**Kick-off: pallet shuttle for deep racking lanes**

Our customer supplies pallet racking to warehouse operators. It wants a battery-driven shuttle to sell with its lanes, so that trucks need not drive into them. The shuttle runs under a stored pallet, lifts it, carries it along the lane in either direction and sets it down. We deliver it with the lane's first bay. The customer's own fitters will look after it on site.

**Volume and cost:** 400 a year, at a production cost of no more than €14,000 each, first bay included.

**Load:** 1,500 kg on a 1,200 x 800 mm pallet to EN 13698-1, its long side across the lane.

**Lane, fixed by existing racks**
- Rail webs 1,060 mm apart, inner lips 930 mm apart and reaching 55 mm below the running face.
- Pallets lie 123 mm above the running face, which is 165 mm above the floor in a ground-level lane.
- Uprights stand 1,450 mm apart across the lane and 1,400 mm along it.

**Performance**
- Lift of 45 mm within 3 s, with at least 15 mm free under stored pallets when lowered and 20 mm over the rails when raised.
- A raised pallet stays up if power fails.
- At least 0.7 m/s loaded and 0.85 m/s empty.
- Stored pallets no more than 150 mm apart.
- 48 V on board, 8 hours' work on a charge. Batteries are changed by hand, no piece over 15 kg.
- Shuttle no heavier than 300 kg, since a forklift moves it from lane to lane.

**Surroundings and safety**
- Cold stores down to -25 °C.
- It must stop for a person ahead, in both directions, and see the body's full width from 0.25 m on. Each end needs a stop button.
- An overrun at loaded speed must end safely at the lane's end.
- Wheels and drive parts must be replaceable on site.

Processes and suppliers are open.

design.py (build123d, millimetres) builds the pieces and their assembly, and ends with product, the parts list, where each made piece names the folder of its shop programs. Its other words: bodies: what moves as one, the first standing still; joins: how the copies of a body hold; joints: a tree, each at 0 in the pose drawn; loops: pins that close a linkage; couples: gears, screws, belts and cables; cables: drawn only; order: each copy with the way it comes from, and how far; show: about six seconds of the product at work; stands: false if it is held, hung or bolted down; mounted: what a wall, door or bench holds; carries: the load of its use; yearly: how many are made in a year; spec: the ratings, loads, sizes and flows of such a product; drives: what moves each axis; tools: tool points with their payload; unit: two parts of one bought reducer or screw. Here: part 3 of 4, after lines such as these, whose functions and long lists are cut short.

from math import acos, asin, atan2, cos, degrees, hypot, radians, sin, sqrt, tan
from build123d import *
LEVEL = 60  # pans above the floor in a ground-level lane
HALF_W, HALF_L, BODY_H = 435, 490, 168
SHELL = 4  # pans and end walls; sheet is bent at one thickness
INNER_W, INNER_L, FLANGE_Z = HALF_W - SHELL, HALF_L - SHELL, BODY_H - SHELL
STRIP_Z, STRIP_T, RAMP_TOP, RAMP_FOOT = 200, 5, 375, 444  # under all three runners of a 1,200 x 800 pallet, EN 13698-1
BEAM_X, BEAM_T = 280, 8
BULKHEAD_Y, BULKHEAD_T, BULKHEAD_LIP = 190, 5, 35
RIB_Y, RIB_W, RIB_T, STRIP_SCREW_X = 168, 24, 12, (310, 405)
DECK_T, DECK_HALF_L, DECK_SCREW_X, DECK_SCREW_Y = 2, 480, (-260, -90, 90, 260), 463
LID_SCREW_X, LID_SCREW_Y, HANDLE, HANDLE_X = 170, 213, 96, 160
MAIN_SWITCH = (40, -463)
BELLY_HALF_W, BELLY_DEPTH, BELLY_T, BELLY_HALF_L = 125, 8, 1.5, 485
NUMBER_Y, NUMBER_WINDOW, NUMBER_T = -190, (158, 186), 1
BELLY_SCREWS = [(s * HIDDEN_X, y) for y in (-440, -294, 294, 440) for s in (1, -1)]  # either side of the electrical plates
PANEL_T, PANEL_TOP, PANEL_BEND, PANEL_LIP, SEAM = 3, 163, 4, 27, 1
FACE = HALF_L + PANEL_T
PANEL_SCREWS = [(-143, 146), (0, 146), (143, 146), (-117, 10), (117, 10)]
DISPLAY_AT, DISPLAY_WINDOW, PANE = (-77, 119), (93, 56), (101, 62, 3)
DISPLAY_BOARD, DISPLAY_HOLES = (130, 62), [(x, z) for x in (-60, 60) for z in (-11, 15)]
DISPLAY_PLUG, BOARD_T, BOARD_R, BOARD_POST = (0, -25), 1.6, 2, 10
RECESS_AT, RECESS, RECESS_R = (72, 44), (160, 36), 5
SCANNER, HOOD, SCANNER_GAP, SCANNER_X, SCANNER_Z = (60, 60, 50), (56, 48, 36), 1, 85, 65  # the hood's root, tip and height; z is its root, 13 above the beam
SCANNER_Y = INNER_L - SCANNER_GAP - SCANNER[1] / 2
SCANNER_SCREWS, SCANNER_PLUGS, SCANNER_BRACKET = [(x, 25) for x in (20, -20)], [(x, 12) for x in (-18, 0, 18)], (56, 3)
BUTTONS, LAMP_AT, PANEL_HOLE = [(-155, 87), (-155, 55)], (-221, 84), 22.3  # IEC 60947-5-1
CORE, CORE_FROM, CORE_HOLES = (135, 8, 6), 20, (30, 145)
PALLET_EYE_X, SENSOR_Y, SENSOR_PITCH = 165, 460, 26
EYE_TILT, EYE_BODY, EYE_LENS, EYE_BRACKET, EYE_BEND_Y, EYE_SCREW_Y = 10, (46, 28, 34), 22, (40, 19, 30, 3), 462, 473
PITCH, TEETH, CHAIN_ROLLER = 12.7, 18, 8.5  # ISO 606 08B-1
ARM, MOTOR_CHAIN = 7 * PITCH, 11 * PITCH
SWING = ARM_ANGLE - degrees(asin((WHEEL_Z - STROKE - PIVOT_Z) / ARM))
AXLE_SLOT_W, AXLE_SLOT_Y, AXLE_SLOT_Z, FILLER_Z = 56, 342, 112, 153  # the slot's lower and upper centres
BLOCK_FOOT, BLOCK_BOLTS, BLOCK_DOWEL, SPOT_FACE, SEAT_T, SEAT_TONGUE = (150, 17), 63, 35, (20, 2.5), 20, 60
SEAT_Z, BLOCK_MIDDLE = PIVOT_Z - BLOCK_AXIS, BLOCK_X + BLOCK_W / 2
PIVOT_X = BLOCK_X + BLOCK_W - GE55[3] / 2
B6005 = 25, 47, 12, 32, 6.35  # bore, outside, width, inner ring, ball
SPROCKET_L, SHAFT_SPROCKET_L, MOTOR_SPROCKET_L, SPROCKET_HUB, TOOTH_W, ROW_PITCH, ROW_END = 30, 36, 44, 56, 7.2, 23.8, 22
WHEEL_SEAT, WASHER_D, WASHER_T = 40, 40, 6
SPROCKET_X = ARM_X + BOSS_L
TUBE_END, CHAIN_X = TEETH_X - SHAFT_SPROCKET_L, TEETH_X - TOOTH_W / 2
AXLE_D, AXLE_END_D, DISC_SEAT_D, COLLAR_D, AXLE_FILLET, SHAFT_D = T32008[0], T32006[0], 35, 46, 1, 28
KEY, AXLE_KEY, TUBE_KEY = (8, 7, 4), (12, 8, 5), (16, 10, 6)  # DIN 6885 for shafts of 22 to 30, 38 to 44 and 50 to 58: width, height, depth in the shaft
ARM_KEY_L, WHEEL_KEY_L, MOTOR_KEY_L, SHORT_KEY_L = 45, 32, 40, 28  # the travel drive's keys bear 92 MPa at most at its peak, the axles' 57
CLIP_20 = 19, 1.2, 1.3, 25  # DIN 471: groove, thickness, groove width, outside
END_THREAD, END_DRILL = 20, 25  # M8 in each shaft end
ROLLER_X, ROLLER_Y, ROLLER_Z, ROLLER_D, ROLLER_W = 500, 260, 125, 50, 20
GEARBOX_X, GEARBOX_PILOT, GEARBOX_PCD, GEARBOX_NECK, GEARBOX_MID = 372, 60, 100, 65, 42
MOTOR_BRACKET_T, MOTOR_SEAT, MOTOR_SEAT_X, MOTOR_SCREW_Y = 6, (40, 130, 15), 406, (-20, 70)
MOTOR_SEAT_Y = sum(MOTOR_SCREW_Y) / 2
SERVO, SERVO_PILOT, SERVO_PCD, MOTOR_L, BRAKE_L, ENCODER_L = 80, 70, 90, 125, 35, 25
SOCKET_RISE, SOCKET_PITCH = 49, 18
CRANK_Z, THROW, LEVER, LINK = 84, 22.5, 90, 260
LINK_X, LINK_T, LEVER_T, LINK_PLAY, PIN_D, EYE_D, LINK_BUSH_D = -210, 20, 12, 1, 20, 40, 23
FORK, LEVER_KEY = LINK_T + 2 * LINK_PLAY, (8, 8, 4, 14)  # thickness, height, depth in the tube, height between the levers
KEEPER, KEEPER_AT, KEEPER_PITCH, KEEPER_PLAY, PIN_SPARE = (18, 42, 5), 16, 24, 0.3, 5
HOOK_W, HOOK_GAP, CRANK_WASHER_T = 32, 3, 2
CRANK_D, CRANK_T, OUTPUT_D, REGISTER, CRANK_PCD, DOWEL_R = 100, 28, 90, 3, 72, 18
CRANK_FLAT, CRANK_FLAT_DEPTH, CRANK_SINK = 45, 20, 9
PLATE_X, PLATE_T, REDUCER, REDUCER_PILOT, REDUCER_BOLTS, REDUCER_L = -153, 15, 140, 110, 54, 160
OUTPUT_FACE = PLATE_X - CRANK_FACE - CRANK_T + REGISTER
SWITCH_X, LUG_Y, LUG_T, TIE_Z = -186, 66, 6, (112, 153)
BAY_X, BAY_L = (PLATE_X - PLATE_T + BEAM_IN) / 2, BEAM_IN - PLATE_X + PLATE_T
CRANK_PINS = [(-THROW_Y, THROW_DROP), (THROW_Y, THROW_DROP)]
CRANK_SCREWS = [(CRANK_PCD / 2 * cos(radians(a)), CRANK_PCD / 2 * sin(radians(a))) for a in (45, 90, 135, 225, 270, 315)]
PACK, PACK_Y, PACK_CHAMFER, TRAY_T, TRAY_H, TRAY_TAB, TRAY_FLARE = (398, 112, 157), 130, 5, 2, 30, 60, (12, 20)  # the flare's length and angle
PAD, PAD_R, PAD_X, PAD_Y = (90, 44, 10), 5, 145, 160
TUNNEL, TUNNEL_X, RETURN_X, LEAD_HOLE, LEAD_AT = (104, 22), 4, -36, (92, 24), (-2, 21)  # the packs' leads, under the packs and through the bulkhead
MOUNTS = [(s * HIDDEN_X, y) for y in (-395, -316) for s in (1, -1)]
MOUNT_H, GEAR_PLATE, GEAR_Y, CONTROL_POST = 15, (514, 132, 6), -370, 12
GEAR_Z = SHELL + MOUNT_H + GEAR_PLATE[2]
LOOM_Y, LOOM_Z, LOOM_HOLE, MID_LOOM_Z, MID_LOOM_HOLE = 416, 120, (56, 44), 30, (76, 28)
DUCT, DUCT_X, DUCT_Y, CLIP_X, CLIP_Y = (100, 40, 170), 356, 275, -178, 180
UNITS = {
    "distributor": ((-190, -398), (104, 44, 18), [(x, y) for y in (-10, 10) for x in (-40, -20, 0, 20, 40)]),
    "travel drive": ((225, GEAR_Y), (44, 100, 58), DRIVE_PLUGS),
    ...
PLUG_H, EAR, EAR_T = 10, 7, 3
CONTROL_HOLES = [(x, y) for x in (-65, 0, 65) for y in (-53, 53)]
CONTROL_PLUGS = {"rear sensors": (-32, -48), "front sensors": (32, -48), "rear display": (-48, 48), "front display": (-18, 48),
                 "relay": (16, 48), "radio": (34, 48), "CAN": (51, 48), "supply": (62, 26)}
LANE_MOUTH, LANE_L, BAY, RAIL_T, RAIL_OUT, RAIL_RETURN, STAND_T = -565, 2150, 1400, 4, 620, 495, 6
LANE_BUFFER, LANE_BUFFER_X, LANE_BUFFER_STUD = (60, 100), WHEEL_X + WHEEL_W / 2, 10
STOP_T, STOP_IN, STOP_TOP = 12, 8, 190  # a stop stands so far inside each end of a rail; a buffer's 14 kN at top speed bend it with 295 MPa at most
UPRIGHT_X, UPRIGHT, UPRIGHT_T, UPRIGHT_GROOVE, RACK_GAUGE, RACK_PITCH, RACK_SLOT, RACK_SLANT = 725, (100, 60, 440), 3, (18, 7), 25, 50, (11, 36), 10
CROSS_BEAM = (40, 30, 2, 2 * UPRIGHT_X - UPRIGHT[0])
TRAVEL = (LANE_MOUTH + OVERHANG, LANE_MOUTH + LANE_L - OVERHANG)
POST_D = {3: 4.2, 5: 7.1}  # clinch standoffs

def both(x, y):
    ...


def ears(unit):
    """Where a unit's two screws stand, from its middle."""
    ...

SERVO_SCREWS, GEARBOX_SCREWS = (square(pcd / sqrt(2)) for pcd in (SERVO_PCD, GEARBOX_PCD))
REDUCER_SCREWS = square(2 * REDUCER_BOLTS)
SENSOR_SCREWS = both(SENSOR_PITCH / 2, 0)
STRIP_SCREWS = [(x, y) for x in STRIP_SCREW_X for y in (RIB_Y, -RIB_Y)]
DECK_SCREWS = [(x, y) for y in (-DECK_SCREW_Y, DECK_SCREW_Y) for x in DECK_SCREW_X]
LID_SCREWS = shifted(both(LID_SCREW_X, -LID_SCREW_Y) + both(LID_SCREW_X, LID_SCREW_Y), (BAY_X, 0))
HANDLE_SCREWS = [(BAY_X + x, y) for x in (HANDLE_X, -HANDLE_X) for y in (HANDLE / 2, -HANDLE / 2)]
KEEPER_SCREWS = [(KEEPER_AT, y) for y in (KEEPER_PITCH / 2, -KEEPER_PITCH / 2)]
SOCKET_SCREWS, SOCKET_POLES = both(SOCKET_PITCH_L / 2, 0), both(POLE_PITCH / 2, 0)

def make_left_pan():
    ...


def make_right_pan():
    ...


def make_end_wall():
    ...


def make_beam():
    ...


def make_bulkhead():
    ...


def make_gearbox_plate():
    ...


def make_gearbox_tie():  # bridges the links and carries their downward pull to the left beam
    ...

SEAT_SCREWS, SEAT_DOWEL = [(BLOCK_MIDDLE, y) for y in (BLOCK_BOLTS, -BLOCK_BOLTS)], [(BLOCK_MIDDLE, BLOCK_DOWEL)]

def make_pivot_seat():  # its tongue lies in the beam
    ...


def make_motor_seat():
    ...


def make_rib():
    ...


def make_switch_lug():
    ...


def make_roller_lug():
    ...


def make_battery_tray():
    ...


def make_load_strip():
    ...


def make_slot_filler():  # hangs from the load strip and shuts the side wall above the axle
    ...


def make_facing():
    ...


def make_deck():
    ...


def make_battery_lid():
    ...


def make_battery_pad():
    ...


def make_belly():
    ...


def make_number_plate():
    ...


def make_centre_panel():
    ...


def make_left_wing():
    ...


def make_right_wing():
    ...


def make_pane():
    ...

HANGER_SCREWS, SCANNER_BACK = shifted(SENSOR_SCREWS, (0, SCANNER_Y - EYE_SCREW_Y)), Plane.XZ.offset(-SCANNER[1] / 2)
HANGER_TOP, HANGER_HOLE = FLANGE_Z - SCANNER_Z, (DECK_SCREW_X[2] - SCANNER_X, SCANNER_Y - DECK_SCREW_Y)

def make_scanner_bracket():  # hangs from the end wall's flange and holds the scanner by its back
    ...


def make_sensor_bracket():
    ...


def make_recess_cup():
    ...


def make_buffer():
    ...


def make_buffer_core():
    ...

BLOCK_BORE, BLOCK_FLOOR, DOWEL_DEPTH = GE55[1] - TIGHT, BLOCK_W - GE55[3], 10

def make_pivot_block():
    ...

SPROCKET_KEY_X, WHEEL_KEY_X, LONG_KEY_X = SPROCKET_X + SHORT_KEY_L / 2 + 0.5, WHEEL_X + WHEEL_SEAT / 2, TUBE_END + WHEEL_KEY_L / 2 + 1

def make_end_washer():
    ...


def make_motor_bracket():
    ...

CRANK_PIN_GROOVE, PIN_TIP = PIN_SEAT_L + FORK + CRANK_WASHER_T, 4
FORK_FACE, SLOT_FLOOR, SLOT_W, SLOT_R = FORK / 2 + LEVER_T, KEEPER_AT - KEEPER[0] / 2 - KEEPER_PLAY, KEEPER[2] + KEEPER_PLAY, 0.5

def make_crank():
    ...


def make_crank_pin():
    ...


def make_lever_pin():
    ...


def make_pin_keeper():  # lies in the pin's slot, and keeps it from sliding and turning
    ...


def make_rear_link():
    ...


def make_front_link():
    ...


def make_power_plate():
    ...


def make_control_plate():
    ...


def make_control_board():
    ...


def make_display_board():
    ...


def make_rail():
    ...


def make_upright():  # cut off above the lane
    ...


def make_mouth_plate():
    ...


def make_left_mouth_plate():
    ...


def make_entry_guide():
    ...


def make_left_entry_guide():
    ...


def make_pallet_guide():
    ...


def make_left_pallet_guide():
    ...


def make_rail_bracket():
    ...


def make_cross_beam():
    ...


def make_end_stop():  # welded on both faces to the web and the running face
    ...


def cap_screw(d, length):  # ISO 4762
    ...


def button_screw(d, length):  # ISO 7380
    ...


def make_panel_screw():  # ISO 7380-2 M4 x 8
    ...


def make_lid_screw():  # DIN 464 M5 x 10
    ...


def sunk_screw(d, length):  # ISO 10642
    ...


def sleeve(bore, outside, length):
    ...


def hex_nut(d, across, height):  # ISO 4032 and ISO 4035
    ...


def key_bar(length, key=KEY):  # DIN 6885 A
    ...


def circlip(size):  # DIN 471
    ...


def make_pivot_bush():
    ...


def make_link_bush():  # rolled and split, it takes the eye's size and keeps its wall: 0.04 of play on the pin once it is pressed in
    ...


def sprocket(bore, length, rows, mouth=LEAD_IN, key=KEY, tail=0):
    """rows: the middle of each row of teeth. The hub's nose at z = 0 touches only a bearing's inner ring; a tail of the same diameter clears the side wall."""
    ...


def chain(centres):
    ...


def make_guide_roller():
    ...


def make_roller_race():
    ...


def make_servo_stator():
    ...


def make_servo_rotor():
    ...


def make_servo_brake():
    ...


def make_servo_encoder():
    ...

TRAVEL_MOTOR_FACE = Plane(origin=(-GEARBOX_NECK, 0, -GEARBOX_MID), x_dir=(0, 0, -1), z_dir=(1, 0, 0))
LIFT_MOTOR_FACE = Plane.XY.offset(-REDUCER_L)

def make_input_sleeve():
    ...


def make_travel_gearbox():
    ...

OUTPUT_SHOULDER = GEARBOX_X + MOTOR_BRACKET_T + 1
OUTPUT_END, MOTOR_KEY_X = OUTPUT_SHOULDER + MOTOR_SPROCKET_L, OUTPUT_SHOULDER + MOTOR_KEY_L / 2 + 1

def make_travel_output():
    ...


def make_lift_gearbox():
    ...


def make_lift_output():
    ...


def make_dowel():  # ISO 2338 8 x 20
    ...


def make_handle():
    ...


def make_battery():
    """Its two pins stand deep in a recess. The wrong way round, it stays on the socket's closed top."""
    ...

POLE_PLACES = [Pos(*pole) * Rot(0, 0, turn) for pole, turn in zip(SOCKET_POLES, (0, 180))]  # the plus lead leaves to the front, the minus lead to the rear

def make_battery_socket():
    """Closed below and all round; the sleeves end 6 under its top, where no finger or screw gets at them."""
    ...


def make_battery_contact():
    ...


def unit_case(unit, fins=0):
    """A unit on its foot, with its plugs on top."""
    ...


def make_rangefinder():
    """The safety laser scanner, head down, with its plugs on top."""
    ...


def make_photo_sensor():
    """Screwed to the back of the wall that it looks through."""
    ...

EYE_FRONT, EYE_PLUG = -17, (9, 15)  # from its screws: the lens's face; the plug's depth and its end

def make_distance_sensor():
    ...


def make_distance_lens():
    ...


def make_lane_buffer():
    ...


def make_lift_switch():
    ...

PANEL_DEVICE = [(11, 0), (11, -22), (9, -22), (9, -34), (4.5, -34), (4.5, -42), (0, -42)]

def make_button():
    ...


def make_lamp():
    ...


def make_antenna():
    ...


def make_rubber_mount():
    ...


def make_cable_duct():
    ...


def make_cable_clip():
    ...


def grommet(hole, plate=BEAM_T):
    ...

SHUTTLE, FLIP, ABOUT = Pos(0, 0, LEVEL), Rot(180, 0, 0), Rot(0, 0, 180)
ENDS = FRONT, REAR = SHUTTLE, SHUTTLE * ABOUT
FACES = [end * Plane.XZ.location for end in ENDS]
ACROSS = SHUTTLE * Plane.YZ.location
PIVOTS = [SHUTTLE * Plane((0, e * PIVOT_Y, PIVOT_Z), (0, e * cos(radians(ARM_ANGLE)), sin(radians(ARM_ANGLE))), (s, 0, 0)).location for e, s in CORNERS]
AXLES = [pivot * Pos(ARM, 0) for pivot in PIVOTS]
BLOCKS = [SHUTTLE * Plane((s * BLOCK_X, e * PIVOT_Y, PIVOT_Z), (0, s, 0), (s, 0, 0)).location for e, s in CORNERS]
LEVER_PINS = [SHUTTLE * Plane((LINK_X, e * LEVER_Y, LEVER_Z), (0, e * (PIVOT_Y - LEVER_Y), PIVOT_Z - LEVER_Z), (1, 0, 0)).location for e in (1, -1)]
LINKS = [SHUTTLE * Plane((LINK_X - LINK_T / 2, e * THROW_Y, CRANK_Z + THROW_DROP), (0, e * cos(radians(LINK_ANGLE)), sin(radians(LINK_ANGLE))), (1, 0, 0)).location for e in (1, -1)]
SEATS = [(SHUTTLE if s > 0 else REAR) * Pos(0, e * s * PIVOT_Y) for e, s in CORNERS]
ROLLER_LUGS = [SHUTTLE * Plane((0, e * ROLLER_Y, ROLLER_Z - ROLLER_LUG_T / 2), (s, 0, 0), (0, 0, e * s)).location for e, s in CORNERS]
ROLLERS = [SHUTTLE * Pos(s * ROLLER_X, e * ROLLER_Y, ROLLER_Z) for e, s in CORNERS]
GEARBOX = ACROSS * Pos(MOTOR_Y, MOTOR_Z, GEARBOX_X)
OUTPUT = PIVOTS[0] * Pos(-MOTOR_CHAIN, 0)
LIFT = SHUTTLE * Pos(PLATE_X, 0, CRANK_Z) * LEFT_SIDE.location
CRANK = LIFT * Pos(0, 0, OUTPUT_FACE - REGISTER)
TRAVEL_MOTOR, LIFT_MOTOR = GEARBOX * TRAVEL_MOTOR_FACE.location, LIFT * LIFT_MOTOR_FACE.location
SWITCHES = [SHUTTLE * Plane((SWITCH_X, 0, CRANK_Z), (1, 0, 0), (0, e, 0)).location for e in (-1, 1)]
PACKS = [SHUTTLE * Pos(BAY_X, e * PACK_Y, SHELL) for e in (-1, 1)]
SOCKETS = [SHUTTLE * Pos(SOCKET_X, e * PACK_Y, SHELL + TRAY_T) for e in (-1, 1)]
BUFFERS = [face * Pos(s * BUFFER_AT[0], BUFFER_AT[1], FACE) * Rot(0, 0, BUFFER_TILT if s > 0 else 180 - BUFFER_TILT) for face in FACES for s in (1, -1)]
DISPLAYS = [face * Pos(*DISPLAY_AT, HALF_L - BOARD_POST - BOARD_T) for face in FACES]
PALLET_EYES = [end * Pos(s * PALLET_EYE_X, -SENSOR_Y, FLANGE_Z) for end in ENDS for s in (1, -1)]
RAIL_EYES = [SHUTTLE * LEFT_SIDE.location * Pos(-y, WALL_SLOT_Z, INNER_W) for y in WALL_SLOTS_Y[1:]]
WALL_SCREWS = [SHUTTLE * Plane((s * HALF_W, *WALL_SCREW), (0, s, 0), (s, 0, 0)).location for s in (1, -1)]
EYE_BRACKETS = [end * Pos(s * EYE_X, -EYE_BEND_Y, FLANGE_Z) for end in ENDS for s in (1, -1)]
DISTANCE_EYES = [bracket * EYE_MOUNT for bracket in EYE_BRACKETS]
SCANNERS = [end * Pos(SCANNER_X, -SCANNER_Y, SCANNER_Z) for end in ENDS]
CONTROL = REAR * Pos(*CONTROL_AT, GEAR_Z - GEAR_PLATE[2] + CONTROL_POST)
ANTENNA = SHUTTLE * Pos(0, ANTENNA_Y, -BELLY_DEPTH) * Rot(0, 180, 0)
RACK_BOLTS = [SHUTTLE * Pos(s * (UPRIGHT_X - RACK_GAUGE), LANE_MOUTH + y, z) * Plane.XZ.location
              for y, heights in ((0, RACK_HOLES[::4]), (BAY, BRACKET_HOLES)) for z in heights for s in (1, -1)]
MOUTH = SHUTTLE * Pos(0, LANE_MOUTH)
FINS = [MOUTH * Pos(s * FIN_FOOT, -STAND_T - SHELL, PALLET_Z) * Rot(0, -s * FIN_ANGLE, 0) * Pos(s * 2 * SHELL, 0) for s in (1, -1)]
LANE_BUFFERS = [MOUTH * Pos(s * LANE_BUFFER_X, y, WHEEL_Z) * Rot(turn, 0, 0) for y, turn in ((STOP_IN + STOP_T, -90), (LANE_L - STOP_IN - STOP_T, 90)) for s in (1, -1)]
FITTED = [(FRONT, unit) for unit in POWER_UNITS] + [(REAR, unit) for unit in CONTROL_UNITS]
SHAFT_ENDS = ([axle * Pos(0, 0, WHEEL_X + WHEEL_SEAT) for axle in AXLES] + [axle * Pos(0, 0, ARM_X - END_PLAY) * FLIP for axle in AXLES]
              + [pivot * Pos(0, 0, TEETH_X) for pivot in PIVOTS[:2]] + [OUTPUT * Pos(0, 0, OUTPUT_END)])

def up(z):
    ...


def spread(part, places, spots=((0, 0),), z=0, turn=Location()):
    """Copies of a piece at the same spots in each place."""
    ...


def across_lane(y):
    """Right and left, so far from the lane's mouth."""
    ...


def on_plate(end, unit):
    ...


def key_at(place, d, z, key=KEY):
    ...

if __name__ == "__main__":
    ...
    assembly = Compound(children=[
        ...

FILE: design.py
        OUTPUT * up(OUTPUT_SHOULDER) * sprocket(B6005[0], MOTOR_SPROCKET_L, [CHAIN_X - ROW_PITCH - OUTPUT_SHOULDER]),  # Motor sprocket-1
        key_at(OUTPUT, B6005[0], MOTOR_KEY_X) * key_bar(MOTOR_KEY_L),  # Motor key-1
        *spread(key_bar(WHEEL_KEY_L), [key_at(axle, AXLE_END_D, WHEEL_KEY_X) for axle in AXLES] + [key_at(pivot, B6005[0], LONG_KEY_X) for pivot in PIVOTS[:2]]),  # Long key
        *spread(key_bar(SHORT_KEY_L, AXLE_KEY), [key_at(axle, AXLE_D, SPROCKET_KEY_X, AXLE_KEY) for axle in AXLES[:2]]),  # Short key
        *spread(make_end_washer(), SHAFT_ENDS),  # End washer
        *spread(sunk_screw(8, 20), SHAFT_ENDS, z=WASHER_T),  # End screw
        *spread(chain(ARM), PIVOTS[:2], z=CHAIN_X),  # Arm chain
        OUTPUT * up(CHAIN_X - ROW_PITCH) * chain(MOTOR_CHAIN),  # Motor chain-1
        *spread(make_lever_pin(), LEVER_PINS),  # Lever pin
        *spread(make_pin_keeper(), LEVER_PINS, z=FORK_FACE),  # Pin keeper
        *spread(cap_screw(6, 16), LEVER_PINS, KEEPER_SCREWS, FORK_FACE + KEEPER[2]),  # Keeper screw

        SHUTTLE * make_left_pan(),  # Left pan-1
        SHUTTLE * make_right_pan(),  # Right pan-1
        *spread(make_end_wall(), ENDS),  # End wall
        *spread(make_beam(), [SHUTTLE], both(BEAM_X, 0)),  # Beam
        *spread(make_bulkhead(), [SHUTTLE * Pos(BAY_X, 0) * turn for turn in (ABOUT, Rot())]),  # Bulkhead
        LIFT * make_gearbox_plate(),  # Gearbox plate-1
        *spread(make_gearbox_tie(), [FACES[0] * up(y) for y in (BULKHEAD_Y - BEAM_T, -BULKHEAD_Y)]),  # Gearbox tie
        *spread(make_switch_lug(), SWITCHES, z=LUG_Y),  # Switch lug
        *spread(make_pivot_seat(), SEATS, z=SEAT_Z - SEAT_T),  # Pivot seat
        SHUTTLE * Pos(MOTOR_SEAT_X, MOTOR_SEAT_Y, SHELL) * make_motor_seat(),  # Motor seat-1
        *spread(make_rib(), ENDS, [(0, RIB_Y), (0, -RIB_Y)], STRIP_Z - RIB_T),  # Rib
        *spread(make_battery_tray(), PACKS),  # Battery tray
        *spread(make_pivot_block(), BLOCKS),  # Pivot block
        *spread(make_pivot_bush(), PIVOTS, z=PIVOT_X),  # Pivot bush
        *spread(make_dowel(), SEATS, SEAT_DOWEL, SEAT_Z - DOWEL_DEPTH),  # Block dowel
        *spread(cap_screw(12, 35), SEATS, SEAT_SCREWS, SEAT_Z + BLOCK_FOOT[1]),  # Block screw
        *spread(make_roller_lug(), ROLLER_LUGS),  # Roller lug
        *spread(make_roller_race(), ROLLERS),  # Roller race
        *spread(make_guide_roller(), ROLLERS),  # Guide roller
        *spread(cap_screw(10, 35), ROLLERS, z=ROLLER_W + 2),  # Roller screw

        SHUTTLE * make_motor_bracket(),  # Motor bracket-1
        *spread(sleeve(10.5, 20, 2), [SHUTTLE], [(MOTOR_SEAT_X, y) for y in MOTOR_SCREW_Y], SHELL + MOTOR_SEAT[2] + MOTOR_BRACKET_T),  # Foot washer
        *spread(cap_screw(10, 20), [SHUTTLE], [(MOTOR_SEAT_X, y) for y in MOTOR_SCREW_Y], SHELL + MOTOR_SEAT[2] + MOTOR_BRACKET_T + 2),  # Foot screw
        GEARBOX * make_travel_gearbox(),  # Travel gearbox-1
        OUTPUT * up(GEARBOX_X) * make_travel_output(),  # Travel output-1
        TRAVEL_MOTOR * make_input_sleeve(),  # Travel input-1
        *spread(button_screw(8, 20), [GEARBOX], GEARBOX_SCREWS, MOTOR_BRACKET_T),  # Gearbox screw
        TRAVEL_MOTOR * make_servo_stator(),  # Travel stator-1
        TRAVEL_MOTOR * make_servo_rotor(),  # Travel rotor-1
        TRAVEL_MOTOR * up(-MOTOR_L) * make_servo_brake(),  # Travel brake-1
        TRAVEL_MOTOR * up(-MOTOR_L - BRAKE_L) * make_servo_encoder(),  # Travel encoder-1
        LIFT * make_lift_gearbox(),  # Lift gearbox-1
        LIFT * make_lift_output(),  # Lift output-1
        LIFT_MOTOR * make_input_sleeve(),  # Lift input-1
        *spread(cap_screw(10, 30), [LIFT], REDUCER_SCREWS, -15, FLIP),  # Flange screw
        LIFT_MOTOR * make_servo_stator(),  # Lift stator-1
        LIFT_MOTOR * make_servo_rotor(),  # Lift rotor-1
        LIFT_MOTOR * up(-MOTOR_L) * make_servo_brake(),  # Lift brake-1
        LIFT_MOTOR * up(-MOTOR_L - BRAKE_L) * make_servo_encoder(),  # Lift encoder-1
        *spread(cap_screw(6, 20), [TRAVEL_MOTOR, LIFT_MOTOR], SERVO_SCREWS, -10, FLIP),  # Motor screw
        CRANK * make_crank(),  # Crank-1
        CRANK * Pos(0, DOWEL_R, REGISTER - 10) * make_dowel(),  # Dowel-1
        *spread(cap_screw(8, 30), [CRANK], CRANK_SCREWS, CRANK_T - CRANK_SINK),  # Crank screw
        *spread(make_crank_pin(), [CRANK], CRANK_PINS, REGISTER),  # Crank pin
        *spread(sleeve(PIN_D + 0.1, 28, CRANK_WASHER_T), [CRANK], CRANK_PINS, CRANK_T + FORK),  # Crank washer
        *spread(circlip(CLIP_20), [CRANK * Pos(*pin) * Rot(0, 0, 90) for pin in CRANK_PINS], z=REGISTER + CRANK_PIN_GROOVE),  # Crank circlip
        LINKS[0] * make_rear_link(),  # Rear link-1
        LINKS[1] * make_front_link(),  # Front link-1
        *spread(make_link_bush(), LINKS, [(0, 0), (LINK, 0)]),  # Link bush
        *spread(make_lift_switch(), SWITCHES, z=CRANK_D / 2 + 2),  # Lift switch
        *spread(hex_nut(12, 18, 6), [switch * up(z) for switch in SWITCHES for z in (LUG_Y - 6, LUG_Y + LUG_T)]),  # Switch nut

        *spread(button_screw(6, 8), WALL_SCREWS),  # Wall screw
        *spread(make_load_strip(), ENDS),  # Load strip
        *spread(make_slot_filler(), [end * Plane.YZ.location for end in ENDS], both(AXLE_SLOT_Y, 0), INNER_W),  # Slot filler
        *spread(make_facing(), ENDS, z=STRIP_Z + STRIP_T),  # Facing
        *spread(sunk_screw(6, 16), ENDS, STRIP_SCREWS, STRIP_Z + STRIP_T),  # Strip screw
        SHUTTLE * up(BODY_H) * make_deck(),  # Deck-1
        *spread(button_screw(4, 6), [SHUTTLE], DECK_SCREWS, BODY_H + DECK_T),  # Deck screw
        SHUTTLE * up(BODY_H + DECK_T) * make_battery_lid(),  # Battery lid-1

        *spread(make_lid_screw(), [SHUTTLE], LID_SCREWS, BODY_H + 2 * DECK_T),  # Lid screw
        *spread(make_handle(), [SHUTTLE * Pos(BAY_X, 0)], both(HANDLE_X, 0), BODY_H + 2 * DECK_T),  # Handle
        *spread(button_screw(5, 10), [SHUTTLE], HANDLE_SCREWS, BODY_H + DECK_T, FLIP),  # Handle screw
        *spread(make_battery_pad(), [SHUTTLE * Pos(BAY_X, 0)], both(PAD_X, -PAD_Y) + both(PAD_X, PAD_Y), BODY_H + DECK_T - PAD[2]),  # Battery pad
        SHUTTLE * make_belly(),  # Belly-1
        *spread(sleeve(5, POST_D[5], BELLY_DEPTH), [SHUTTLE], BELLY_SCREWS, -BELLY_DEPTH),  # Belly standoff
        *spread(button_screw(5, 10), [SHUTTLE], BELLY_SCREWS, SHELL),  # Belly screw
        SHUTTLE * Pos(0, NUMBER_Y, BELLY_T - BELLY_DEPTH) * make_number_plate(),  # Number plate-1
        ANTENNA * make_antenna(),  # Antenna-1
        ANTENNA * up(-BELLY_T - 5) * sleeve(30, 40, 5),  # Antenna nut-1
        *spread(make_centre_panel(), ENDS),  # Centre panel
        *spread(make_panel_screw(), FACES, PANEL_SCREWS, FACE),  # Panel screw
        *spread(make_left_wing(), FACES, z=HALF_L),  # Left wing
        *spread(make_right_wing(), FACES, z=HALF_L),  # Right wing
        *spread(make_buffer(), BUFFERS),  # Buffer
        *spread(make_buffer_core(), BUFFERS),  # Buffer core
        *spread(button_screw(4, 12), BUFFERS, [(x, 0) for x in CORE_HOLES], -PANEL_T - SHELL, FLIP),  # Buffer screw
        *spread(make_pane(), FACES, [DISPLAY_AT], HALF_L - PANE[2]),  # Pane
        *spread(make_recess_cup(), FACES, [RECESS_AT], HALF_L, FLIP),  # Recess cup
        *spread(make_rangefinder(), SCANNERS),  # Rangefinder
        *spread(make_scanner_bracket(), SCANNERS),  # Scanner bracket
        *spread(button_screw(4, 10), [scanner * SCANNER_BACK.location for scanner in SCANNERS], SCANNER_SCREWS, -SCANNER_BRACKET[1], FLIP),  # Scanner screw
        *spread(sunk_screw(4, 10), SCANNERS, HANGER_SCREWS, HANGER_TOP + SHELL),  # Hanger screw
        FRONT * Pos(*MAIN_SWITCH, BODY_H) * make_button(),  # Main switch-1
        FRONT * Pos(*MAIN_SWITCH, FLANGE_Z - 5) * sleeve(22, 28, 5),  # Main switch nut-1
        *spread(make_button(), FACES, BUTTONS[:1], FACE),  # Start button
        *spread(make_button(), FACES, BUTTONS[1:], FACE),  # Stop button
        *spread(sleeve(22, 28, 5), FACES, BUTTONS, HALF_L - 5),  # Button nut
        *spread(make_lamp(), FACES, [LAMP_AT], FACE),  # Lamp
        *spread(sleeve(22, 28, 5), FACES, [LAMP_AT], INNER_L - 5),  # Lamp nut
        *spread(make_display_board(), DISPLAYS),  # Display board
        *spread(sleeve(3, POST_D[3], BOARD_POST), DISPLAYS, DISPLAY_HOLES, BOARD_T + BOARD_POST, FLIP),  # Display standoff
        *spread(button_screw(3, 6), DISPLAYS, DISPLAY_HOLES, 0, FLIP),  # Display screw
        *spread(make_photo_sensor(), PALLET_EYES),  # Pallet sensor
        *spread(make_sensor_bracket(), EYE_BRACKETS),  # Sensor bracket
        *spread(button_screw(4, 10), DISTANCE_EYES, SENSOR_SCREWS, EYE_BRACKET[3]),  # Bracket screw
        *spread(make_distance_sensor(), DISTANCE_EYES),  # Distance sensor
        *spread(make_distance_lens(), DISTANCE_EYES),  # Distance lens
        *spread(make_photo_sensor(), RAIL_EYES, turn=ABOUT),  # Rail sensor
        *spread(sunk_screw(4, 10), PALLET_EYES + [bracket * Pos(0, EYE_BEND_Y - EYE_SCREW_Y) for bracket in EYE_BRACKETS] + RAIL_EYES, SENSOR_SCREWS, SHELL),  # Sensor screw

        *spread(make_battery(), PACKS, z=TRAY_T),  # Battery
        *spread(make_battery_socket(), SOCKETS),  # Battery socket
        *spread(make_battery_contact(), [socket * pole for socket in SOCKETS for pole in POLE_PLACES]),  # Battery contact
        *spread(button_screw(4, 8), SOCKETS, SOCKET_SCREWS, -TRAY_T, FLIP),  # Socket screw
        *spread(make_rubber_mount(), ENDS, MOUNTS, SHELL),  # Rubber mount
        FRONT * up(SHELL + MOUNT_H) * make_power_plate(),  # Power plate-1
        REAR * up(SHELL + MOUNT_H) * make_control_plate(),  # Control plate-1
        *spread(button_screw(4, 10), ENDS, MOUNTS, GEAR_Z),  # Plate screw
        *spread(unit_case("distributor"), [on_plate(end, "distributor") for end in ENDS]),  # Distributor
        *spread(unit_case("travel drive", 7), [on_plate(FRONT, unit) for unit in ("travel drive", "lift drive")]),  # Servo drive
        on_plate(FRONT, "contactor") * unit_case("contactor"),  # Contactor-1
        on_plate(FRONT, "precharge") * unit_case("precharge"),  # Precharge unit-1
        on_plate(FRONT, "fuse block") * unit_case("fuse block"),  # Fuse block-1
        on_plate(FRONT, "negative bar") * unit_case("negative bar"),  # Negative bar-1
        on_plate(REAR, "radio") * unit_case("radio"),  # Radio-1
        on_plate(REAR, "safety relay") * unit_case("safety relay"),  # Safety relay-1
        on_plate(REAR, "converter") * unit_case("converter", 3),  # Converter-1
        *spread(cap_screw(4, 10), [on_plate(end, unit) * Pos(*ear) for end, unit in FITTED for ear in ears(unit)], z=EAR_T),  # Unit screw
        CONTROL * make_control_board(),  # Control board-1
        *spread(sleeve(3, POST_D[3], CONTROL_POST), [CONTROL], CONTROL_HOLES, -CONTROL_POST),  # Board standoff
        *spread(button_screw(3, 6), [CONTROL], CONTROL_HOLES, BOARD_T),  # Board screw
        *spread(grommet(LOOM_HOLE), [ACROSS * up(s * BEAM_X) for s in (1, -1)], both(LOOM_Y, LOOM_Z)),  # Grommet
        ACROSS * Pos(0, MID_LOOM_Z, BEAM_X) * grommet(MID_LOOM_HOLE),  # Low grommet-1
        FACES[0] * Pos(*LEAD_AT, BULKHEAD_Y + BULKHEAD_T / 2) * grommet(LEAD_HOLE, BULKHEAD_T),  # Bulkhead grommet-1
        *spread(make_cable_duct(), [SHUTTLE], [(DUCT_X, -DUCT_Y), (-DUCT_X, -DUCT_Y), (-DUCT_X, 0), (-DUCT_X, DUCT_Y)], SHELL),  # Cable duct
        *spread(make_cable_clip(), [LIFT], both(CLIP_Y, 0), PLATE_T),  # Cable clip

        *spread(make_rail(), across_lane(LANE_L / 2)),  # Rail
        *spread(make_upright(), [SHUTTLE], both(UPRIGHT_X, LANE_MOUTH) + both(UPRIGHT_X, LANE_MOUTH + BAY)),  # Upright
        MOUTH * make_mouth_plate(),  # Mouth plate-1
        MOUTH * make_left_mouth_plate(),  # Left mouth plate-1
        MOUTH * Pos(0, -STAND_T) * make_entry_guide(),  # Entry guide-1
        MOUTH * Pos(0, -STAND_T) * make_left_entry_guide(),  # Left entry guide-1
        FINS[0] * make_pallet_guide(),  # Pallet guide-1
        FINS[1] * make_left_pallet_guide(),  # Left pallet guide-1
        *spread(make_rail_bracket(), across_lane(BAY - STAND_T / 2)),  # Rail bracket
        Pos(0, LANE_MOUTH + BAY - STAND_T / 2, CROSS_BEAM[1] / 2) * make_cross_beam(),  # Cross beam-1
        *spread(make_end_stop(), across_lane(STOP_IN + STOP_T / 2) + across_lane(LANE_L - STOP_IN - STOP_T / 2)),  # End stop
        *spread(make_lane_buffer(), LANE_BUFFERS),  # Lane buffer
        *spread(cap_screw(10, 20), RACK_BOLTS, z=STAND_T),  # Rack bolt
        *spread(hex_nut(10, 16, 8.4), RACK_BOLTS, z=-UPRIGHT_T - 8.4),  # Rack nut
    ])


# The product

def of(name, *numbers):
    return [f"{name}-{n}" for n in numbers]


def all_of(name, count):
    return of(name, *range(1, count + 1))


def nth(name, k, count):
    """The k-th set of `count` copies."""
    return of(name, *range((k - 1) * count + 1, k * count + 1))


def point(place, x=0, y=0, z=0):
    return [round(v, 3) for v in (place * Pos(x, y, z)).position]


def made(material, finish, **more):
    return {"material": material, "finish": finish, **more}


def bought(name, finish, grams=None, **more):
    return {"bought": name, "finish": finish, **({"grams": grams} if grams else {}), **more}


def thread(d, pitch, spots, start, end, male=False, place=Location()):
    return [{"male": male, "d": d, "pitch": pitch, "from": point(place, *spot, start), "to": point(place, *spot, end)} for spot in spots]


S235, S355, DC01, ALUMINIUM, FREE_CUTTING = "mild steel S235", "structural steel S355", "steel DC01", "aluminium 5052-H32", "free-cutting steel 11SMnPb30"
ORANGE, CHARCOAL, BLACK, ZINC, OILED = "#ee7420 paint", "#2b2e31 paint", "black plastic", "zinc steel", "blackened steel"
GALVANISED, GREY, MIDDLE = "galvanised steel DX51D", "#7d8186 paint", [(0, 0)]
TRAVEL_SERVO, LIFT_SERVO = (f"brushless servo motor 48 V 1000 W 3000 rpm 3.2 N m, 80 flange, with 24 V holding brake and safety encoder, for {axis}" for axis in ("travel", "the lift"))
TRAVEL_REDUCER, LIFT_REDUCER = "right-angle planetary gearbox 16:1, 110 N m, with lip seals", "planetary gearbox 200:1, flange output, 600 N m rated, 1000 N m peak, with lip seals"
MAIN_BEARING, INBOARD_BEARING = "taper roller bearing 32008 X, 40 x 68 x 19", "taper roller bearing 32006 X, 30 x 55 x 17"
SHAFT_BEARING = "deep groove ball bearing 6005-2RS C3, 25 x 47 x 12"  # C3, since both rings of the right one sit tight
PIVOT_BEARING = "spherical plain bearing GE 55, 55 x 85 x 40, steel on PTFE, sealed"
ROLLER_UNIT, DISTANCE_UNIT = "guide roller 50 x 20, polyurethane on a sealed ball bearing, bore 10", "photoelectric distance sensor 0.05 to 4 m, 24 V 1 W"
PHOTO_SENSOR = bought("diffuse photoelectric sensor 24 V 0.5 W", "#1f4e9c plastic", 35, threads=thread(4, 0.7, SENSOR_SCREWS, 0, -8))
BARREL = thread(22, 1, MIDDLE, 0, -22, male=True)
PANEL_NUT = bought("knurled panel nut M22 x 1", BLACK, 2, material="PA6", threads=thread(22, 1, MIDDLE, 0, 5))
CHAIN = "roller chain ISO 606 08B-1, pre-stretched, with oil-filled sintered bushes"
SOCKET_UNIT = "blind-mate battery connector 80 V 80 A, finger-safe, with two floating poles and four signal contacts"

PIECES = {
    "Left pan": made(S235, ORANGE), "Right pan": made(S235, ORANGE), "End wall": made(S235, ORANGE), "Beam": made(S355, ORANGE),
    "Bulkhead": made(S235, ORANGE), "Gearbox plate": made(S355, ORANGE), "Gearbox tie": made(S355, ORANGE), "Switch lug": made(S235, ORANGE),
    "Pivot seat": made(S355, ORANGE), "Motor seat": made(S235, ORANGE), "Rib": made(S235, ORANGE), "Battery tray": made(DC01, ORANGE),
    "Load strip": made(S355, ORANGE), "Slot filler": made(S235, ORANGE), "Facing": made("rubber NBR", "black rubber"), "Deck": made(DC01, ORANGE),
    "Battery lid": made(DC01, CHARCOAL), "Battery pad": made("foam", "black rubber"),
    "Belly": made(DC01, CHARCOAL), "Number plate": made(ALUMINIUM, "#c4c6c8 paint"), "Centre panel": made(ALUMINIUM, CHARCOAL),
    "Left wing": made(ALUMINIUM, CHARCOAL), "Right wing": made(ALUMINIUM, CHARCOAL), "Pane": made("acrylic", "clear"),
    "Recess cup": made("ABS", "#050505 plastic"), "Buffer": made("rubber EPDM", "#45484b plastic"), "Buffer core": made(S235, ZINC),
    "Cross tube": made(S355, OILED), "Lever": made(S355, OILED), "Lever key": made(S355, OILED),
    "Pivot block": made("ductile iron", "dark grey paint"), "Wheel arm": made("ductile iron", "dark grey paint"),
    "Sensor bracket": made(S235, ZINC), "Scanner bracket": made(S235, ZINC), "Wheel axle": made("alloy steel 42CrMo4", OILED), "Drive shaft": made("steel C45", OILED),
    "Bearing spacer": made(FREE_CUTTING, OILED), "Axle spacer": made(FREE_CUTTING, OILED),
    "End washer": made(FREE_CUTTING, ZINC), "Wheel hub": made("steel C45", OILED), "Tyre": made("TPU", "#1c1d1f plastic"),
    "Wheel spacer": made(FREE_CUTTING, OILED), "Guard disc": made(S235, ZINC), "Roller lug": made(S235, ORANGE), "Motor bracket": made(S235, ZINC),
    "Crank": made("alloy steel 42CrMo4", OILED), "Crank pin": made("case-hardening steel 16MnCr5", "steel"), "Lever pin": made("case-hardening steel 16MnCr5", "steel"),
    "Pin keeper": made(S235, ZINC), "Rear link": made(S355, ZINC), "Front link": made(S355, ZINC),
    "Power plate": made(ALUMINIUM, "aluminium"), "Control plate": made(ALUMINIUM, "aluminium"),
    "Control board": made("FR4", "green plastic"), "Display board": made("FR4", BLACK),

    "Travel stator": bought(TRAVEL_SERVO, "black paint", 2500), "Travel rotor": bought(TRAVEL_SERVO, "steel", 900),
    "Travel brake": bought(TRAVEL_SERVO, "dark grey paint", 700), "Travel encoder": bought(TRAVEL_SERVO, BLACK, 150),
    "Lift stator": bought(LIFT_SERVO, "black paint", 2500), "Lift rotor": bought(LIFT_SERVO, "steel", 900),
    "Lift brake": bought(LIFT_SERVO, "dark grey paint", 700), "Lift encoder": bought(LIFT_SERVO, BLACK, 150),
    "Travel gearbox": bought(TRAVEL_REDUCER, "aluminium", 4300, threads=thread(8, 1.25, GEARBOX_SCREWS, 0, -18) + thread(6, 1, SERVO_SCREWS, 0, 14, place=TRAVEL_MOTOR_FACE.location)),
    "Travel output": bought(TRAVEL_REDUCER, "steel", 900, threads=thread(8, 1.25, MIDDLE, OUTPUT_END - GEARBOX_X - 1, OUTPUT_END - GEARBOX_X - 1 - END_THREAD)),
    "Travel input": bought(TRAVEL_REDUCER, "steel", 250),
    "Lift gearbox": bought(LIFT_REDUCER, "dark grey paint", 10500, threads=thread(6, 1, SERVO_SCREWS, 0, 14, place=LIFT_MOTOR_FACE.location)),
    "Lift output": bought(LIFT_REDUCER, "steel", 4800, threads=thread(8, 1.25, CRANK_SCREWS, OUTPUT_FACE, OUTPUT_FACE - 18)),
    "Lift input": bought(LIFT_REDUCER, "steel", 250),
    **{name: bought(f"{kind} 08B-1, {TEETH} teeth, hub {SPROCKET_HUB}, finished to {length} long and bore {bore} with keyway {key[0]} JS9", OILED) for name, kind, bore, length, key in (
        ("Sprocket", "sprocket", B6005[0], SHAFT_SPROCKET_L, KEY), ("Double sprocket", "sprocket for two single chains", B6005[0], SHAFT_SPROCKET_L, KEY),
        ("Axle sprocket", "sprocket with a hub on both sides", AXLE_D, SPROCKET_L, AXLE_KEY), ("Motor sprocket", "sprocket with a hub on both sides", B6005[0], MOTOR_SPROCKET_L, KEY))},
    "Arm chain": bought(f"{CHAIN}, 32 links", "steel", 285), "Motor chain": bought(f"{CHAIN}, 40 links", "steel", 355),
    "Main bearing": bought(MAIN_BEARING, "steel", 95), "Main bearing race": bought(MAIN_BEARING, "steel", 180),
    "Inboard bearing": bought(INBOARD_BEARING, "steel", 60), "Inboard bearing race": bought(INBOARD_BEARING, "steel", 110),
    "Main seal": bought("Nilos ring 32008 XAV", ZINC), "Inboard seal": bought("Nilos ring 32006 XAV", ZINC),
    "Shim pack": bought("shim washers 30 x 37 of 0.05, 0.1, 0.2 and 0.5, picked to the gauged gap", "steel", material="spring steel"),
    "Wave spring": bought("wave spring washer for a 47 bearing bore, 39 x 46.5, 3.8 free, 130 N at 2", OILED, 4, material="spring steel"),
    "Shaft bearing": bought(SHAFT_BEARING, "steel", 40), "Shaft bearing race": bought(SHAFT_BEARING, "steel", 40),
    "Pivot bush": bought(PIVOT_BEARING, "steel"), "Pivot race": bought(PIVOT_BEARING, "chrome"),
    "Link bush": bought("wrapped bush ISO 3547 20 x 23 x 20, PTFE on a bronze back", "bronze", material="phosphor bronze"),
    "Guide roller": bought(ROLLER_UNIT, "#1c1d1f plastic", 70), "Roller race": bought(ROLLER_UNIT, "steel", 30),
    "Arm key": bought("parallel key DIN 6885 A 16 x 10 x 45", "steel"), "Long key": bought("parallel key DIN 6885 A 8 x 7 x 32", "steel"),
    "Short key": bought("parallel key DIN 6885 A 12 x 8 x 28", "steel"), "Motor key": bought("parallel key DIN 6885 A 8 x 7 x 40", "steel"),
    "Dowel": {"bought": "ISO2338 8x20"}, "Block dowel": {"bought": "ISO2338 8x20"}, "Crank washer": bought("support washer DIN 988 S 20 x 28 x 2", "steel"),
    "Crank circlip": bought("circlip DIN 471 20 x 1.2", OILED, material="spring steel", flexible=True),

    "Battery": bought("lithium-ion battery pack 24 V 40 Ah for use in series, in a steel case, with its own 80 A fuse, BMS protection, thermistor and isolated CAN", "#3a3f45 paint", 12000),
    "Battery socket": bought(SOCKET_UNIT, BLACK, 60, threads=thread(4, 0.7, SOCKET_SCREWS, 0, 8)), "Battery contact": bought(SOCKET_UNIT, "brass", 4),
    "Fuse block": bought("fuse block 58 V with a 60 A and a 5 A fuse", BLACK, 120), "Negative bar": bought("terminal block 100 A", "#2f5fa8 plastic", 90),
    "Contactor": bought("DC contactor 48 V 100 A, coil 24 V 2 W", BLACK, 350), "Converter": bought("DC-DC converter 48 V to 24 V 100 W", "aluminium", 300),
    "Precharge unit": bought("precharge relay 48 V with a 22 ohm resistor and a delayed contactor output, coil 24 V 1 W", "aluminium", 80),
    "Servo drive": bought("servo drive 48 V 30 A, 70 A peak, with CAN, 24 V logic supply, 24 V brake output, encoder output and safe torque off", "#3a3f45 paint", 550),
    "Safety relay": bought("programmable safety relay 24 V 5 W with four two-channel inputs, an encoder input for safe speed and direction, and field-select outputs", "#e8c000 plastic", 280),
    "Radio": bought("radio transceiver 433 MHz 5 V 0.5 W", "grey plastic", 70),
    "Distributor": bought("sensor distributor, nine M8 sockets and a trunk plug, 24 V", BLACK, 130),
    "Rangefinder": bought("infrared safety laser scanner sensor, 270 degrees, with switched fields, two OSSD outputs and a warning output, 24 V 4 W", "#050505 plastic", 250,
                          threads=thread(4, 0.7, SCANNER_SCREWS, 0, 8, place=SCANNER_BACK.location)),
    "Pallet sensor": PHOTO_SENSOR, "Rail sensor": PHOTO_SENSOR,
    "Distance sensor": bought(DISTANCE_UNIT, "#16305e plastic", 65, threads=thread(4, 0.7, SENSOR_SCREWS, 0, -8)), "Distance lens": bought(DISTANCE_UNIT, "#3a1214 plastic", 2),
    "Lift switch": bought("inductive proximity sensor M12 x 1, range 4 mm, 24 V 0.2 W", "nickel", 30, threads=thread(12, 1, MIDDLE, 0, 45, male=True)),
    "Start button": bought("push button switch 22 mm, two normally open contacts, 24 V 2 A", "#d9dadb plastic", 35, threads=BARREL),
    "Stop button": bought("stop button switch 22 mm, two normally closed contacts, 24 V 2 A", "#d9dadb plastic", 35, threads=BARREL),
    "Lamp": bought("green LED indicator lamp 22 mm, 24 V 0.5 W", "#c3e637 plastic", 20, threads=BARREL), "Button nut": PANEL_NUT, "Lamp nut": PANEL_NUT,
    "Main switch": bought("latching push button switch 22 mm, 60 V DC 5 A", "#d9dadb plastic", 35, threads=BARREL), "Main switch nut": PANEL_NUT,
    "Antenna": bought("puck antenna 433 MHz, through-hole mount M30 x 1.5", "#111213 plastic", 40, threads=thread(30, 1.5, MIDDLE, 0, -10, male=True)),
    "Antenna nut": bought("knurled panel nut M30 x 1.5", BLACK, 3, material="PA6", threads=thread(30, 1.5, MIDDLE, 0, 5)),
    "Rubber mount": bought("anti-vibration mount 15 x 15, M4 stud and M4 socket", BLACK, 7, threads=thread(4, 0.7, MIDDLE, 0, -6, male=True) + thread(4, 0.7, MIDDLE, MOUNT_H, MOUNT_H - 5)),
    "Handle": bought("steel bow handle 96 x 30, M5", BLACK, 60, threads=thread(5, 0.8, [(0, HANDLE / 2), (0, -HANDLE / 2)], 0, 10)),
    "Grommet": bought("rubber edge grommet 56 x 44 for 8 mm plate", "black rubber", material="rubber EPDM"),
    "Low grommet": bought("rubber edge grommet 76 x 28 for 8 mm plate", "black rubber", material="rubber EPDM"),
    "Bulkhead grommet": bought("rubber edge grommet 92 x 24 for 5 mm plate", "black rubber", material="rubber EPDM"),
    "Cable duct": bought("self-adhesive cable duct 100 x 40 with its lid, cut to 170", "grey plastic", material="PVC"),
    "Cable clip": bought("self-adhesive cable clip for 4 mm", BLACK, material="PA6"),

    **{name: {"bought": f"{size} with locking patch"} for name, size in {
        "Block screw": "ISO4762 M12x35", "Flange screw": "ISO4762 M10x30", "Roller screw": "ISO4762 M10x35", "Foot screw": "ISO4762 M10x20",
        "Crank screw": "ISO4762 M8x30", "Gearbox screw": "ISO7380 M8x20", "Motor screw": "ISO4762 M6x20", "End screw": "ISO10642 M8x20",
        "Strip screw": "ISO10642 M6x16", "Bracket screw": "ISO7380 M4x10", "Scanner screw": "ISO7380 M4x10", "Hanger screw": "ISO10642 M4x10",
        "Keeper screw": "ISO4762 M6x16", "Plate screw": "ISO7380 M4x10"}.items()},
    **{name: {"bought": size} for name, size in {
        "Unit screw": "ISO4762 M4x10", "Sensor screw": "ISO10642 M4x10", "Deck screw": "ISO7380 M4x6",
        "Belly screw": "ISO7380 M5x10", "Handle screw": "ISO7380 M5x10", "Buffer screw": "ISO7380 M4x12", "Socket screw": "ISO7380 M4x8",
        "Display screw": "ISO7380 M3x6", "Board screw": "ISO7380 M3x6", "Rack bolt": "ISO4762 M10x20", "Rack nut": "ISO4032 M10", "Foot washer": "ISO7089 M10", "Switch nut": "ISO4035 M12x1",
        "Display standoff": "STANDOFF M3x10", "Board standoff": "STANDOFF M3x12"}.items()},
    "Wall screw": bought("ISO7380 M6x8", "stainless steel"),
    "Panel screw": bought("flanged button head screw M4 x 8, ISO 7380-2", "stainless steel", threads=thread(4, 0.7, MIDDLE, 0, -8, male=True)),
    "Lid screw": bought("knurled thumb screw DIN 464 M5 x 10", ZINC, threads=thread(5, 0.8, MIDDLE, 0, -10, male=True)), "Belly standoff": bought("STANDOFF M5x8", OILED),

    "Rail": made(S355, GREY), "End stop": made(S355, GREY), "Cross beam": made(S235, GREY), "Upright": made(GALVANISED, ZINC),
    **{name: made(S235, ORANGE) for name in ("Mouth plate", "Left mouth plate", "Entry guide", "Left entry guide", "Pallet guide", "Left pallet guide", "Rail bracket")},
    "Lane buffer": bought("cellular polyurethane buffer 60 x 100, 500 J, on a steel plate with an M8 stud", "#7d8186 plastic", 210, threads=thread(8, 1.25, MIDDLE, 0, -LANE_BUFFER_STUD, male=True)),
}
for name, piece in PIECES.items():
    if "bought" not in piece:
        piece["folder"] = name.lower().replace(" ", "_")

WHEELS = ["rear right wheel", "rear left wheel", "front right wheel", "front left wheel"]
ROLLER_NAMES = [wheel.replace("wheel", "roller") for wheel in WHEELS]


def swing_frame(k):
    in_pairs = ("Lever", "Keeper screw", "Pivot race", "Wheel arm", "Arm key", "Main bearing", "Inboard bearing")
    return [f"{name}-{k}" for name in ("Cross tube", "Lever key", "Lever pin", "Pin keeper")] + [copy for name in in_pairs for copy in nth(name, k, 2)]


def wheel(k):
    drive = of("Axle sprocket", k) + of("Short key", k) if k <= 2 else of("Axle spacer", k - 2)
    turning = [f"{name}-{k}" for name in (
        "Wheel axle", "Main bearing race", "Main seal", "Inboard bearing race", "Inboard seal", "Bearing spacer", "Shim pack", "Guard disc", "Wheel spacer", "Wheel hub", "Tyre", "Long key")]
    return turning + drive + of("End washer", k, k + 4) + of("End screw", k, k + 4)


BODIES = {
    "rear arms": swing_frame(1) + all_of("Shaft bearing", 2) + ["Wave spring-1"] + all_of("Arm chain", 2),
    "front arms": swing_frame(2),
    **{name: wheel(k) for k, name in enumerate(WHEELS, 1)},
    **{name: of("Guide roller", k) for k, name in enumerate(ROLLER_NAMES, 1)},
    "drive shaft": ["Drive shaft-1", "Double sprocket-1", "Sprocket-1", *of("Long key", 5, 6), *all_of("Shaft bearing race", 2), *of("End washer", 9, 10), *of("End screw", 9, 10)],
    "travel output": ["Travel output-1", "Motor sprocket-1", "Motor key-1", "End washer-11", "End screw-11"],
    "travel rotor": ["Travel rotor-1", "Travel input-1"],
    "lift rotor": ["Lift rotor-1", "Lift input-1"],
    "crank": ["Crank-1", "Lift output-1", "Dowel-1", *all_of("Crank screw", 6), *all_of("Crank pin", 2), *all_of("Crank washer", 2), *all_of("Crank circlip", 2)],
    "rear link": ["Rear link-1", *nth("Link bush", 1, 2)],
    "front link": ["Front link-1", *nth("Link bush", 2, 2)],
}

PANS = ["Right pan-1", "Left pan-1"]
MOUTHS = [("Mouth plate-1", "Entry guide-1", "Pallet guide-1"), ("Left mouth plate-1", "Left entry guide-1", "Left pallet guide-1")]
WELDS = (  # MIG fillets
    [(wall, part) for wall in all_of("End wall", 2) for part in PANS + all_of("Beam", 2)] + list(zip(all_of("Beam", 2), PANS))
    + [(bulkhead, part) for bulkhead in all_of("Bulkhead", 2) for part in (*PANS, "Beam-1", "Gearbox plate-1")]
    + [("Gearbox plate-1", part) for part in ("Left pan-1", *all_of("Switch lug", 2))] + [("Motor seat-1", "Right pan-1")]
    + [(tie, part) for tie in all_of("Gearbox tie", 2) for part in ("Gearbox plate-1", "Beam-2")]
    + [(f"Pivot seat-{k}", f"Beam-{2 - k % 2}") for k in range(1, 5)]
    + [(f"Rib-{k}", part) for k in range(1, 5) for part in (f"Beam-{(k + 1) // 2}", PANS[(k - 1) // 2])]
    + [(f"Roller lug-{k}", PANS[(k - 1) % 2]) for k in range(1, 5)] + [(tray, part) for tray in all_of("Battery tray", 2) for part in PANS]
    + [(f"{a}-{k}", f"{b}-{(k + 1) // 2}") for k in range(1, 5) for a, b in (("Lever", "Cross tube"), ("Slot filler", "Load strip"))]
    + [(f"{a}-{k}", f"{b}-{k}") for k in (1, 2) for a, b in (("Lever key", "Cross tube"), ("Rail bracket", "Rail"))]
    + [(f"End stop-{k}", f"Rail-{2 - k % 2}") for k in range(1, 5)]
    + [(plate, part) for k, (plate, *guides) in enumerate(MOUTHS, 1) for part in (f"Rail-{k}", *guides)]
    + [("Cross beam-1", bracket) for bracket in all_of("Rail bracket", 2)])


def pairs(first, second, count, each=1):
    return [(f"{first}-{k}", f"{second}-{(k - 1) // each + 1}") for k in range(1, count + 1)]


JOINS = {
    "weld": WELDS,
    "press": (pairs("Pivot bush", "Pivot block", 4) + pairs("Block dowel", "Pivot block", 4) + pairs("Pivot race", "Cross tube", 4, 2) + pairs("Wheel arm", "Cross tube", 4, 2)
              + pairs("Crank pin", "Crank", 2, 2) + pairs("Dowel", "Lift output", 1)
              + [(f"Link bush-{k}", "Rear link-1" if k <= 2 else "Front link-1") for k in range(1, 5)]
              + pairs("Main bearing", "Wheel arm", 4) + pairs("Inboard bearing", "Wheel arm", 4) + pairs("Shaft bearing", "Cross tube", 1)
              + pairs("Main bearing race", "Wheel axle", 4) + pairs("Inboard bearing race", "Wheel axle", 4) + pairs("Shaft bearing race", "Drive shaft", 2, 2)
              + pairs("Belly standoff", "Belly", 8, 8) + pairs("Display standoff", "End wall", 8, 4) + pairs("Board standoff", "Control plate", 6, 6)),
    "snap": (pairs("Crank circlip", "Crank pin", 2) + pairs("Grommet", "Beam", 4, 2) + pairs("Low grommet", "Beam", 1) + pairs("Bulkhead grommet", "Bulkhead", 1)),
    "glue": (pairs("Facing", "Load strip", 2) + pairs("Battery pad", "Battery lid", 4, 4) + pairs("Number plate", "Belly", 1)
             + pairs("Pane", "Centre panel", 2) + pairs("Recess cup", "Centre panel", 2)
             + [(f"Cable duct-{k}", PANS[k > 1]) for k in range(1, 5)] + pairs("Cable clip", "Gearbox plate", 2, 2)),
    "overmould": pairs("Tyre", "Wheel hub", 4) + pairs("Buffer", "Buffer core", 4),
}

X, Y, Z = [1, 0, 0], [0, 1, 0], [0, 0, 1]


def hinge(name, on, place, axis=X, moves=None, **more):
    return {"name": name, "type": "hinge", "on": on, "moves": moves or name, "at": point(place), "axis": axis, **more}


def on_rails(name, arms, axle, slide, turn):
    """An axle rolls along the rails, on which its weight keeps it, while its arms swing about it."""
    return {"name": name, "type": "turn-slide", "on": "lane", "moves": arms, "at": point(axle), "axis": Y, "about": X, "range": {"slide": slide, "turn": turn}, "lifts_off": True}


JOINTS = [
    on_rails("travel", "rear arms", AXLES[0], list(TRAVEL), [-SWING - 0.5, 0.1]),
    on_rails("front axle", "front arms", AXLES[2], list(TRAVEL), [-0.1, SWING + 0.5]),
    hinge("rear pivot", "rear arms", PIVOTS[0], moves="chassis"),
    hinge("lift", "chassis", CRANK, moves="crank", range=[0, 180]),
    hinge("rear link", "crank", LINKS[0]), hinge("front link", "crank", LINKS[1]),
    hinge("lift rotor", "chassis", LIFT_MOTOR),
    *[hinge(name, "rear arms" if k < 2 else "front arms", AXLES[k] * up(SPROCKET_X)) for k, name in enumerate(WHEELS)],
    *[hinge(name, "chassis", ROLLERS[k], Z) for k, name in enumerate(ROLLER_NAMES)],
    hinge("drive shaft", "rear arms", PIVOTS[0]), hinge("travel output", "chassis", GEARBOX), hinge("travel rotor", "chassis", TRAVEL_MOTOR, Y),
]


# Cables

def at(x, y, z, end=FRONT):
    return (end * Pos(x, y, z)).position


def above(spot, z):
    return Vector(spot.X, spot.Y, LEVEL + z)


def plug(end, unit, k):
    _, size, plugs = UNITS[unit]
    return (on_plate(end, unit) * Pos(*plugs[k], size[2] + PLUG_H)).position


def scanner_plug(end, k):
    return at(SCANNER_X + SCANNER_PLUGS[k][0], SCANNER_PLUGS[k][1] - SCANNER_Y, SCANNER_Z + SCANNER[2] + PLUG_H, end)


def board_plug(name):
    return (CONTROL * Pos(*CONTROL_PLUGS[name], BOARD_T)).position


def cable(d, colour, *corners):
    """Straight runs between the corners, with bends of 3.2 diameters."""
    ways = [(b - a).normalized() for a, b in zip(corners, corners[1:])]
    through = [(corners[0], ways[0])]
    for corner, before, after in zip(corners[1:], ways, ways[1:]):
        lead = 3.2 * d * tan(radians(before.get_angle(after)) / 2)
        if lead > 0.2:
            through += [(corner - before * lead, before), (corner + after * lead, after)]
    through.append((corners[-1], ways[-1]))
    return {"d": d, "finish": f"{colour} rubber", "through": [["chassis", [round(v, 2) for v in spot], [round(v, 4) for v in way]] for spot, way in through]}


def arch(d, colour, start, end, z):
    return cable(d, colour, start, above(start, z), above(end, z), end)


def from_scanner(end, k):
    """Up from plug k (supply and warning, OSSD, field select), and out between the main switch and the scanner's bracket."""
    start, z = scanner_plug(end, k), SCANNER_LEAD_Z[k]
    return [start, above(start, z), at(30, -438, z, end)]


def end_leads(end):
    """From the devices of one end face to its distributor."""
    def lead(x, y, z, turn_y, port):
        socket = plug(end, "distributor", port)
        return cable(4, "black", at(x, y, z, end), at(x, turn_y, z, end), above(socket, z), socket)

    def from_eye(eye, z, turn_y, port):
        socket, tail, behind = plug(end, "distributor", port), *((eye * Pos(0, EYE_PLUG[1] + y, -EYE_PLUG[0])).position for y in (0, 7))
        return cable(4, "black", tail, behind, at((end.inverse() * eye).position.X, turn_y, z, end), above(socket, z), socket)
    pallet, (right, left) = (19 - SENSOR_Y, FLANGE_Z - 11), DISTANCE_EYES[:2] if end is FRONT else DISTANCE_EYES[2:]
    return [lead(LAMP_AT[0], DEVICE_TAIL, LAMP_AT[1], -438, 0), lead(BUTTONS[0][0] + 2.2, DEVICE_TAIL, BUTTONS[0][1], -438, 4),
            lead(-PALLET_EYE_X, *pallet, -425, 8), lead(PALLET_EYE_X, *pallet, -388, 9), from_eye(left, 148, -408, 5), from_eye(right, 142, -406, 2),
            cable(4, "black", *from_scanner(end, 0), above(plug(end, "distributor", 3), 104), plug(end, "distributor", 3))]


def left_loom(x, y, z):
    """Out through the left beam's front grommet, along the floor, and in through its rear one."""
    front = [at(20 - BEAM_X, -y, z), at(-x, -y, z), at(-x, -y, 12)]
    return front + [Vector(p.X, -p.Y, p.Z) for p in reversed(front)]


def signal(d, start, end, x, y, z):
    return cable(d, "grey", start, above(start, z), *left_loom(x, y, z), above(end, z), end)

def motor_lead(d, colour, drive, k, x, y, z):
    """Plug k of a drive (power, encoder, brake) to its motor, by the right side bay."""
    motor = TRAVEL_MOTOR if drive == "travel drive" else LIFT_MOTOR
    across, behind = [(0, 0), (-SOCKET_PITCH, BRAKE_L + ENCODER_L), (SOCKET_PITCH, BRAKE_L)][k]
    start, socket = plug(FRONT, drive, k), (motor * Pos(across, SOCKET_RISE, 2 - MOTOR_L - behind)).position
    x, floor = x or socket.X, MID_LOOM_Z + (-6, 1, 5)[k]
    way = [at(x, -170, floor)] if drive == "travel drive" else [at(x, -110, floor), at(335, socket.Y, floor), at(240, socket.Y, floor)]
    return cable(d, colour, start, above(start, z), at(x, y, z), at(x, y, floor), *way, above(way[-1], socket.Z - LEVEL), socket)


def from_belly(x, end, z, socket):
    return [at(x, -RISER_Y, DUCT_Z, end), at(x, -RISER_Y, z, end), above(socket, z), socket]


def to_power_plate(x, low, z, socket, riser_x=None):
    """From under the front pack, through the bulkhead, and up behind the plate."""
    riser = at(socket.X if riser_x is None else riser_x, -RISER_Y, low)
    return [at(x, -BULKHEAD_Y - 30, low), riser, above(riser, z), above(socket, z), socket]


DEVICE_TAIL, DUCT_Z, RISER_Y, SCANNER_LEAD_Z = -FACE - PANEL_DEVICE[-1][1], -1.3, 295, (139, 147, 152)
DISPLAY_SOCKETS = [(display * Pos(*DISPLAY_PLUG)).position for display in DISPLAYS]
STOP_TAILS = [at(BUTTONS[1][0], DEVICE_TAIL, BUTTONS[1][1], end) for end in ENDS]
MAIN_TAILS = [at(MAIN_SWITCH[0], MAIN_SWITCH[1] + y, BODY_H + PANEL_DEVICE[-1][1]) for y in (2, -2)]
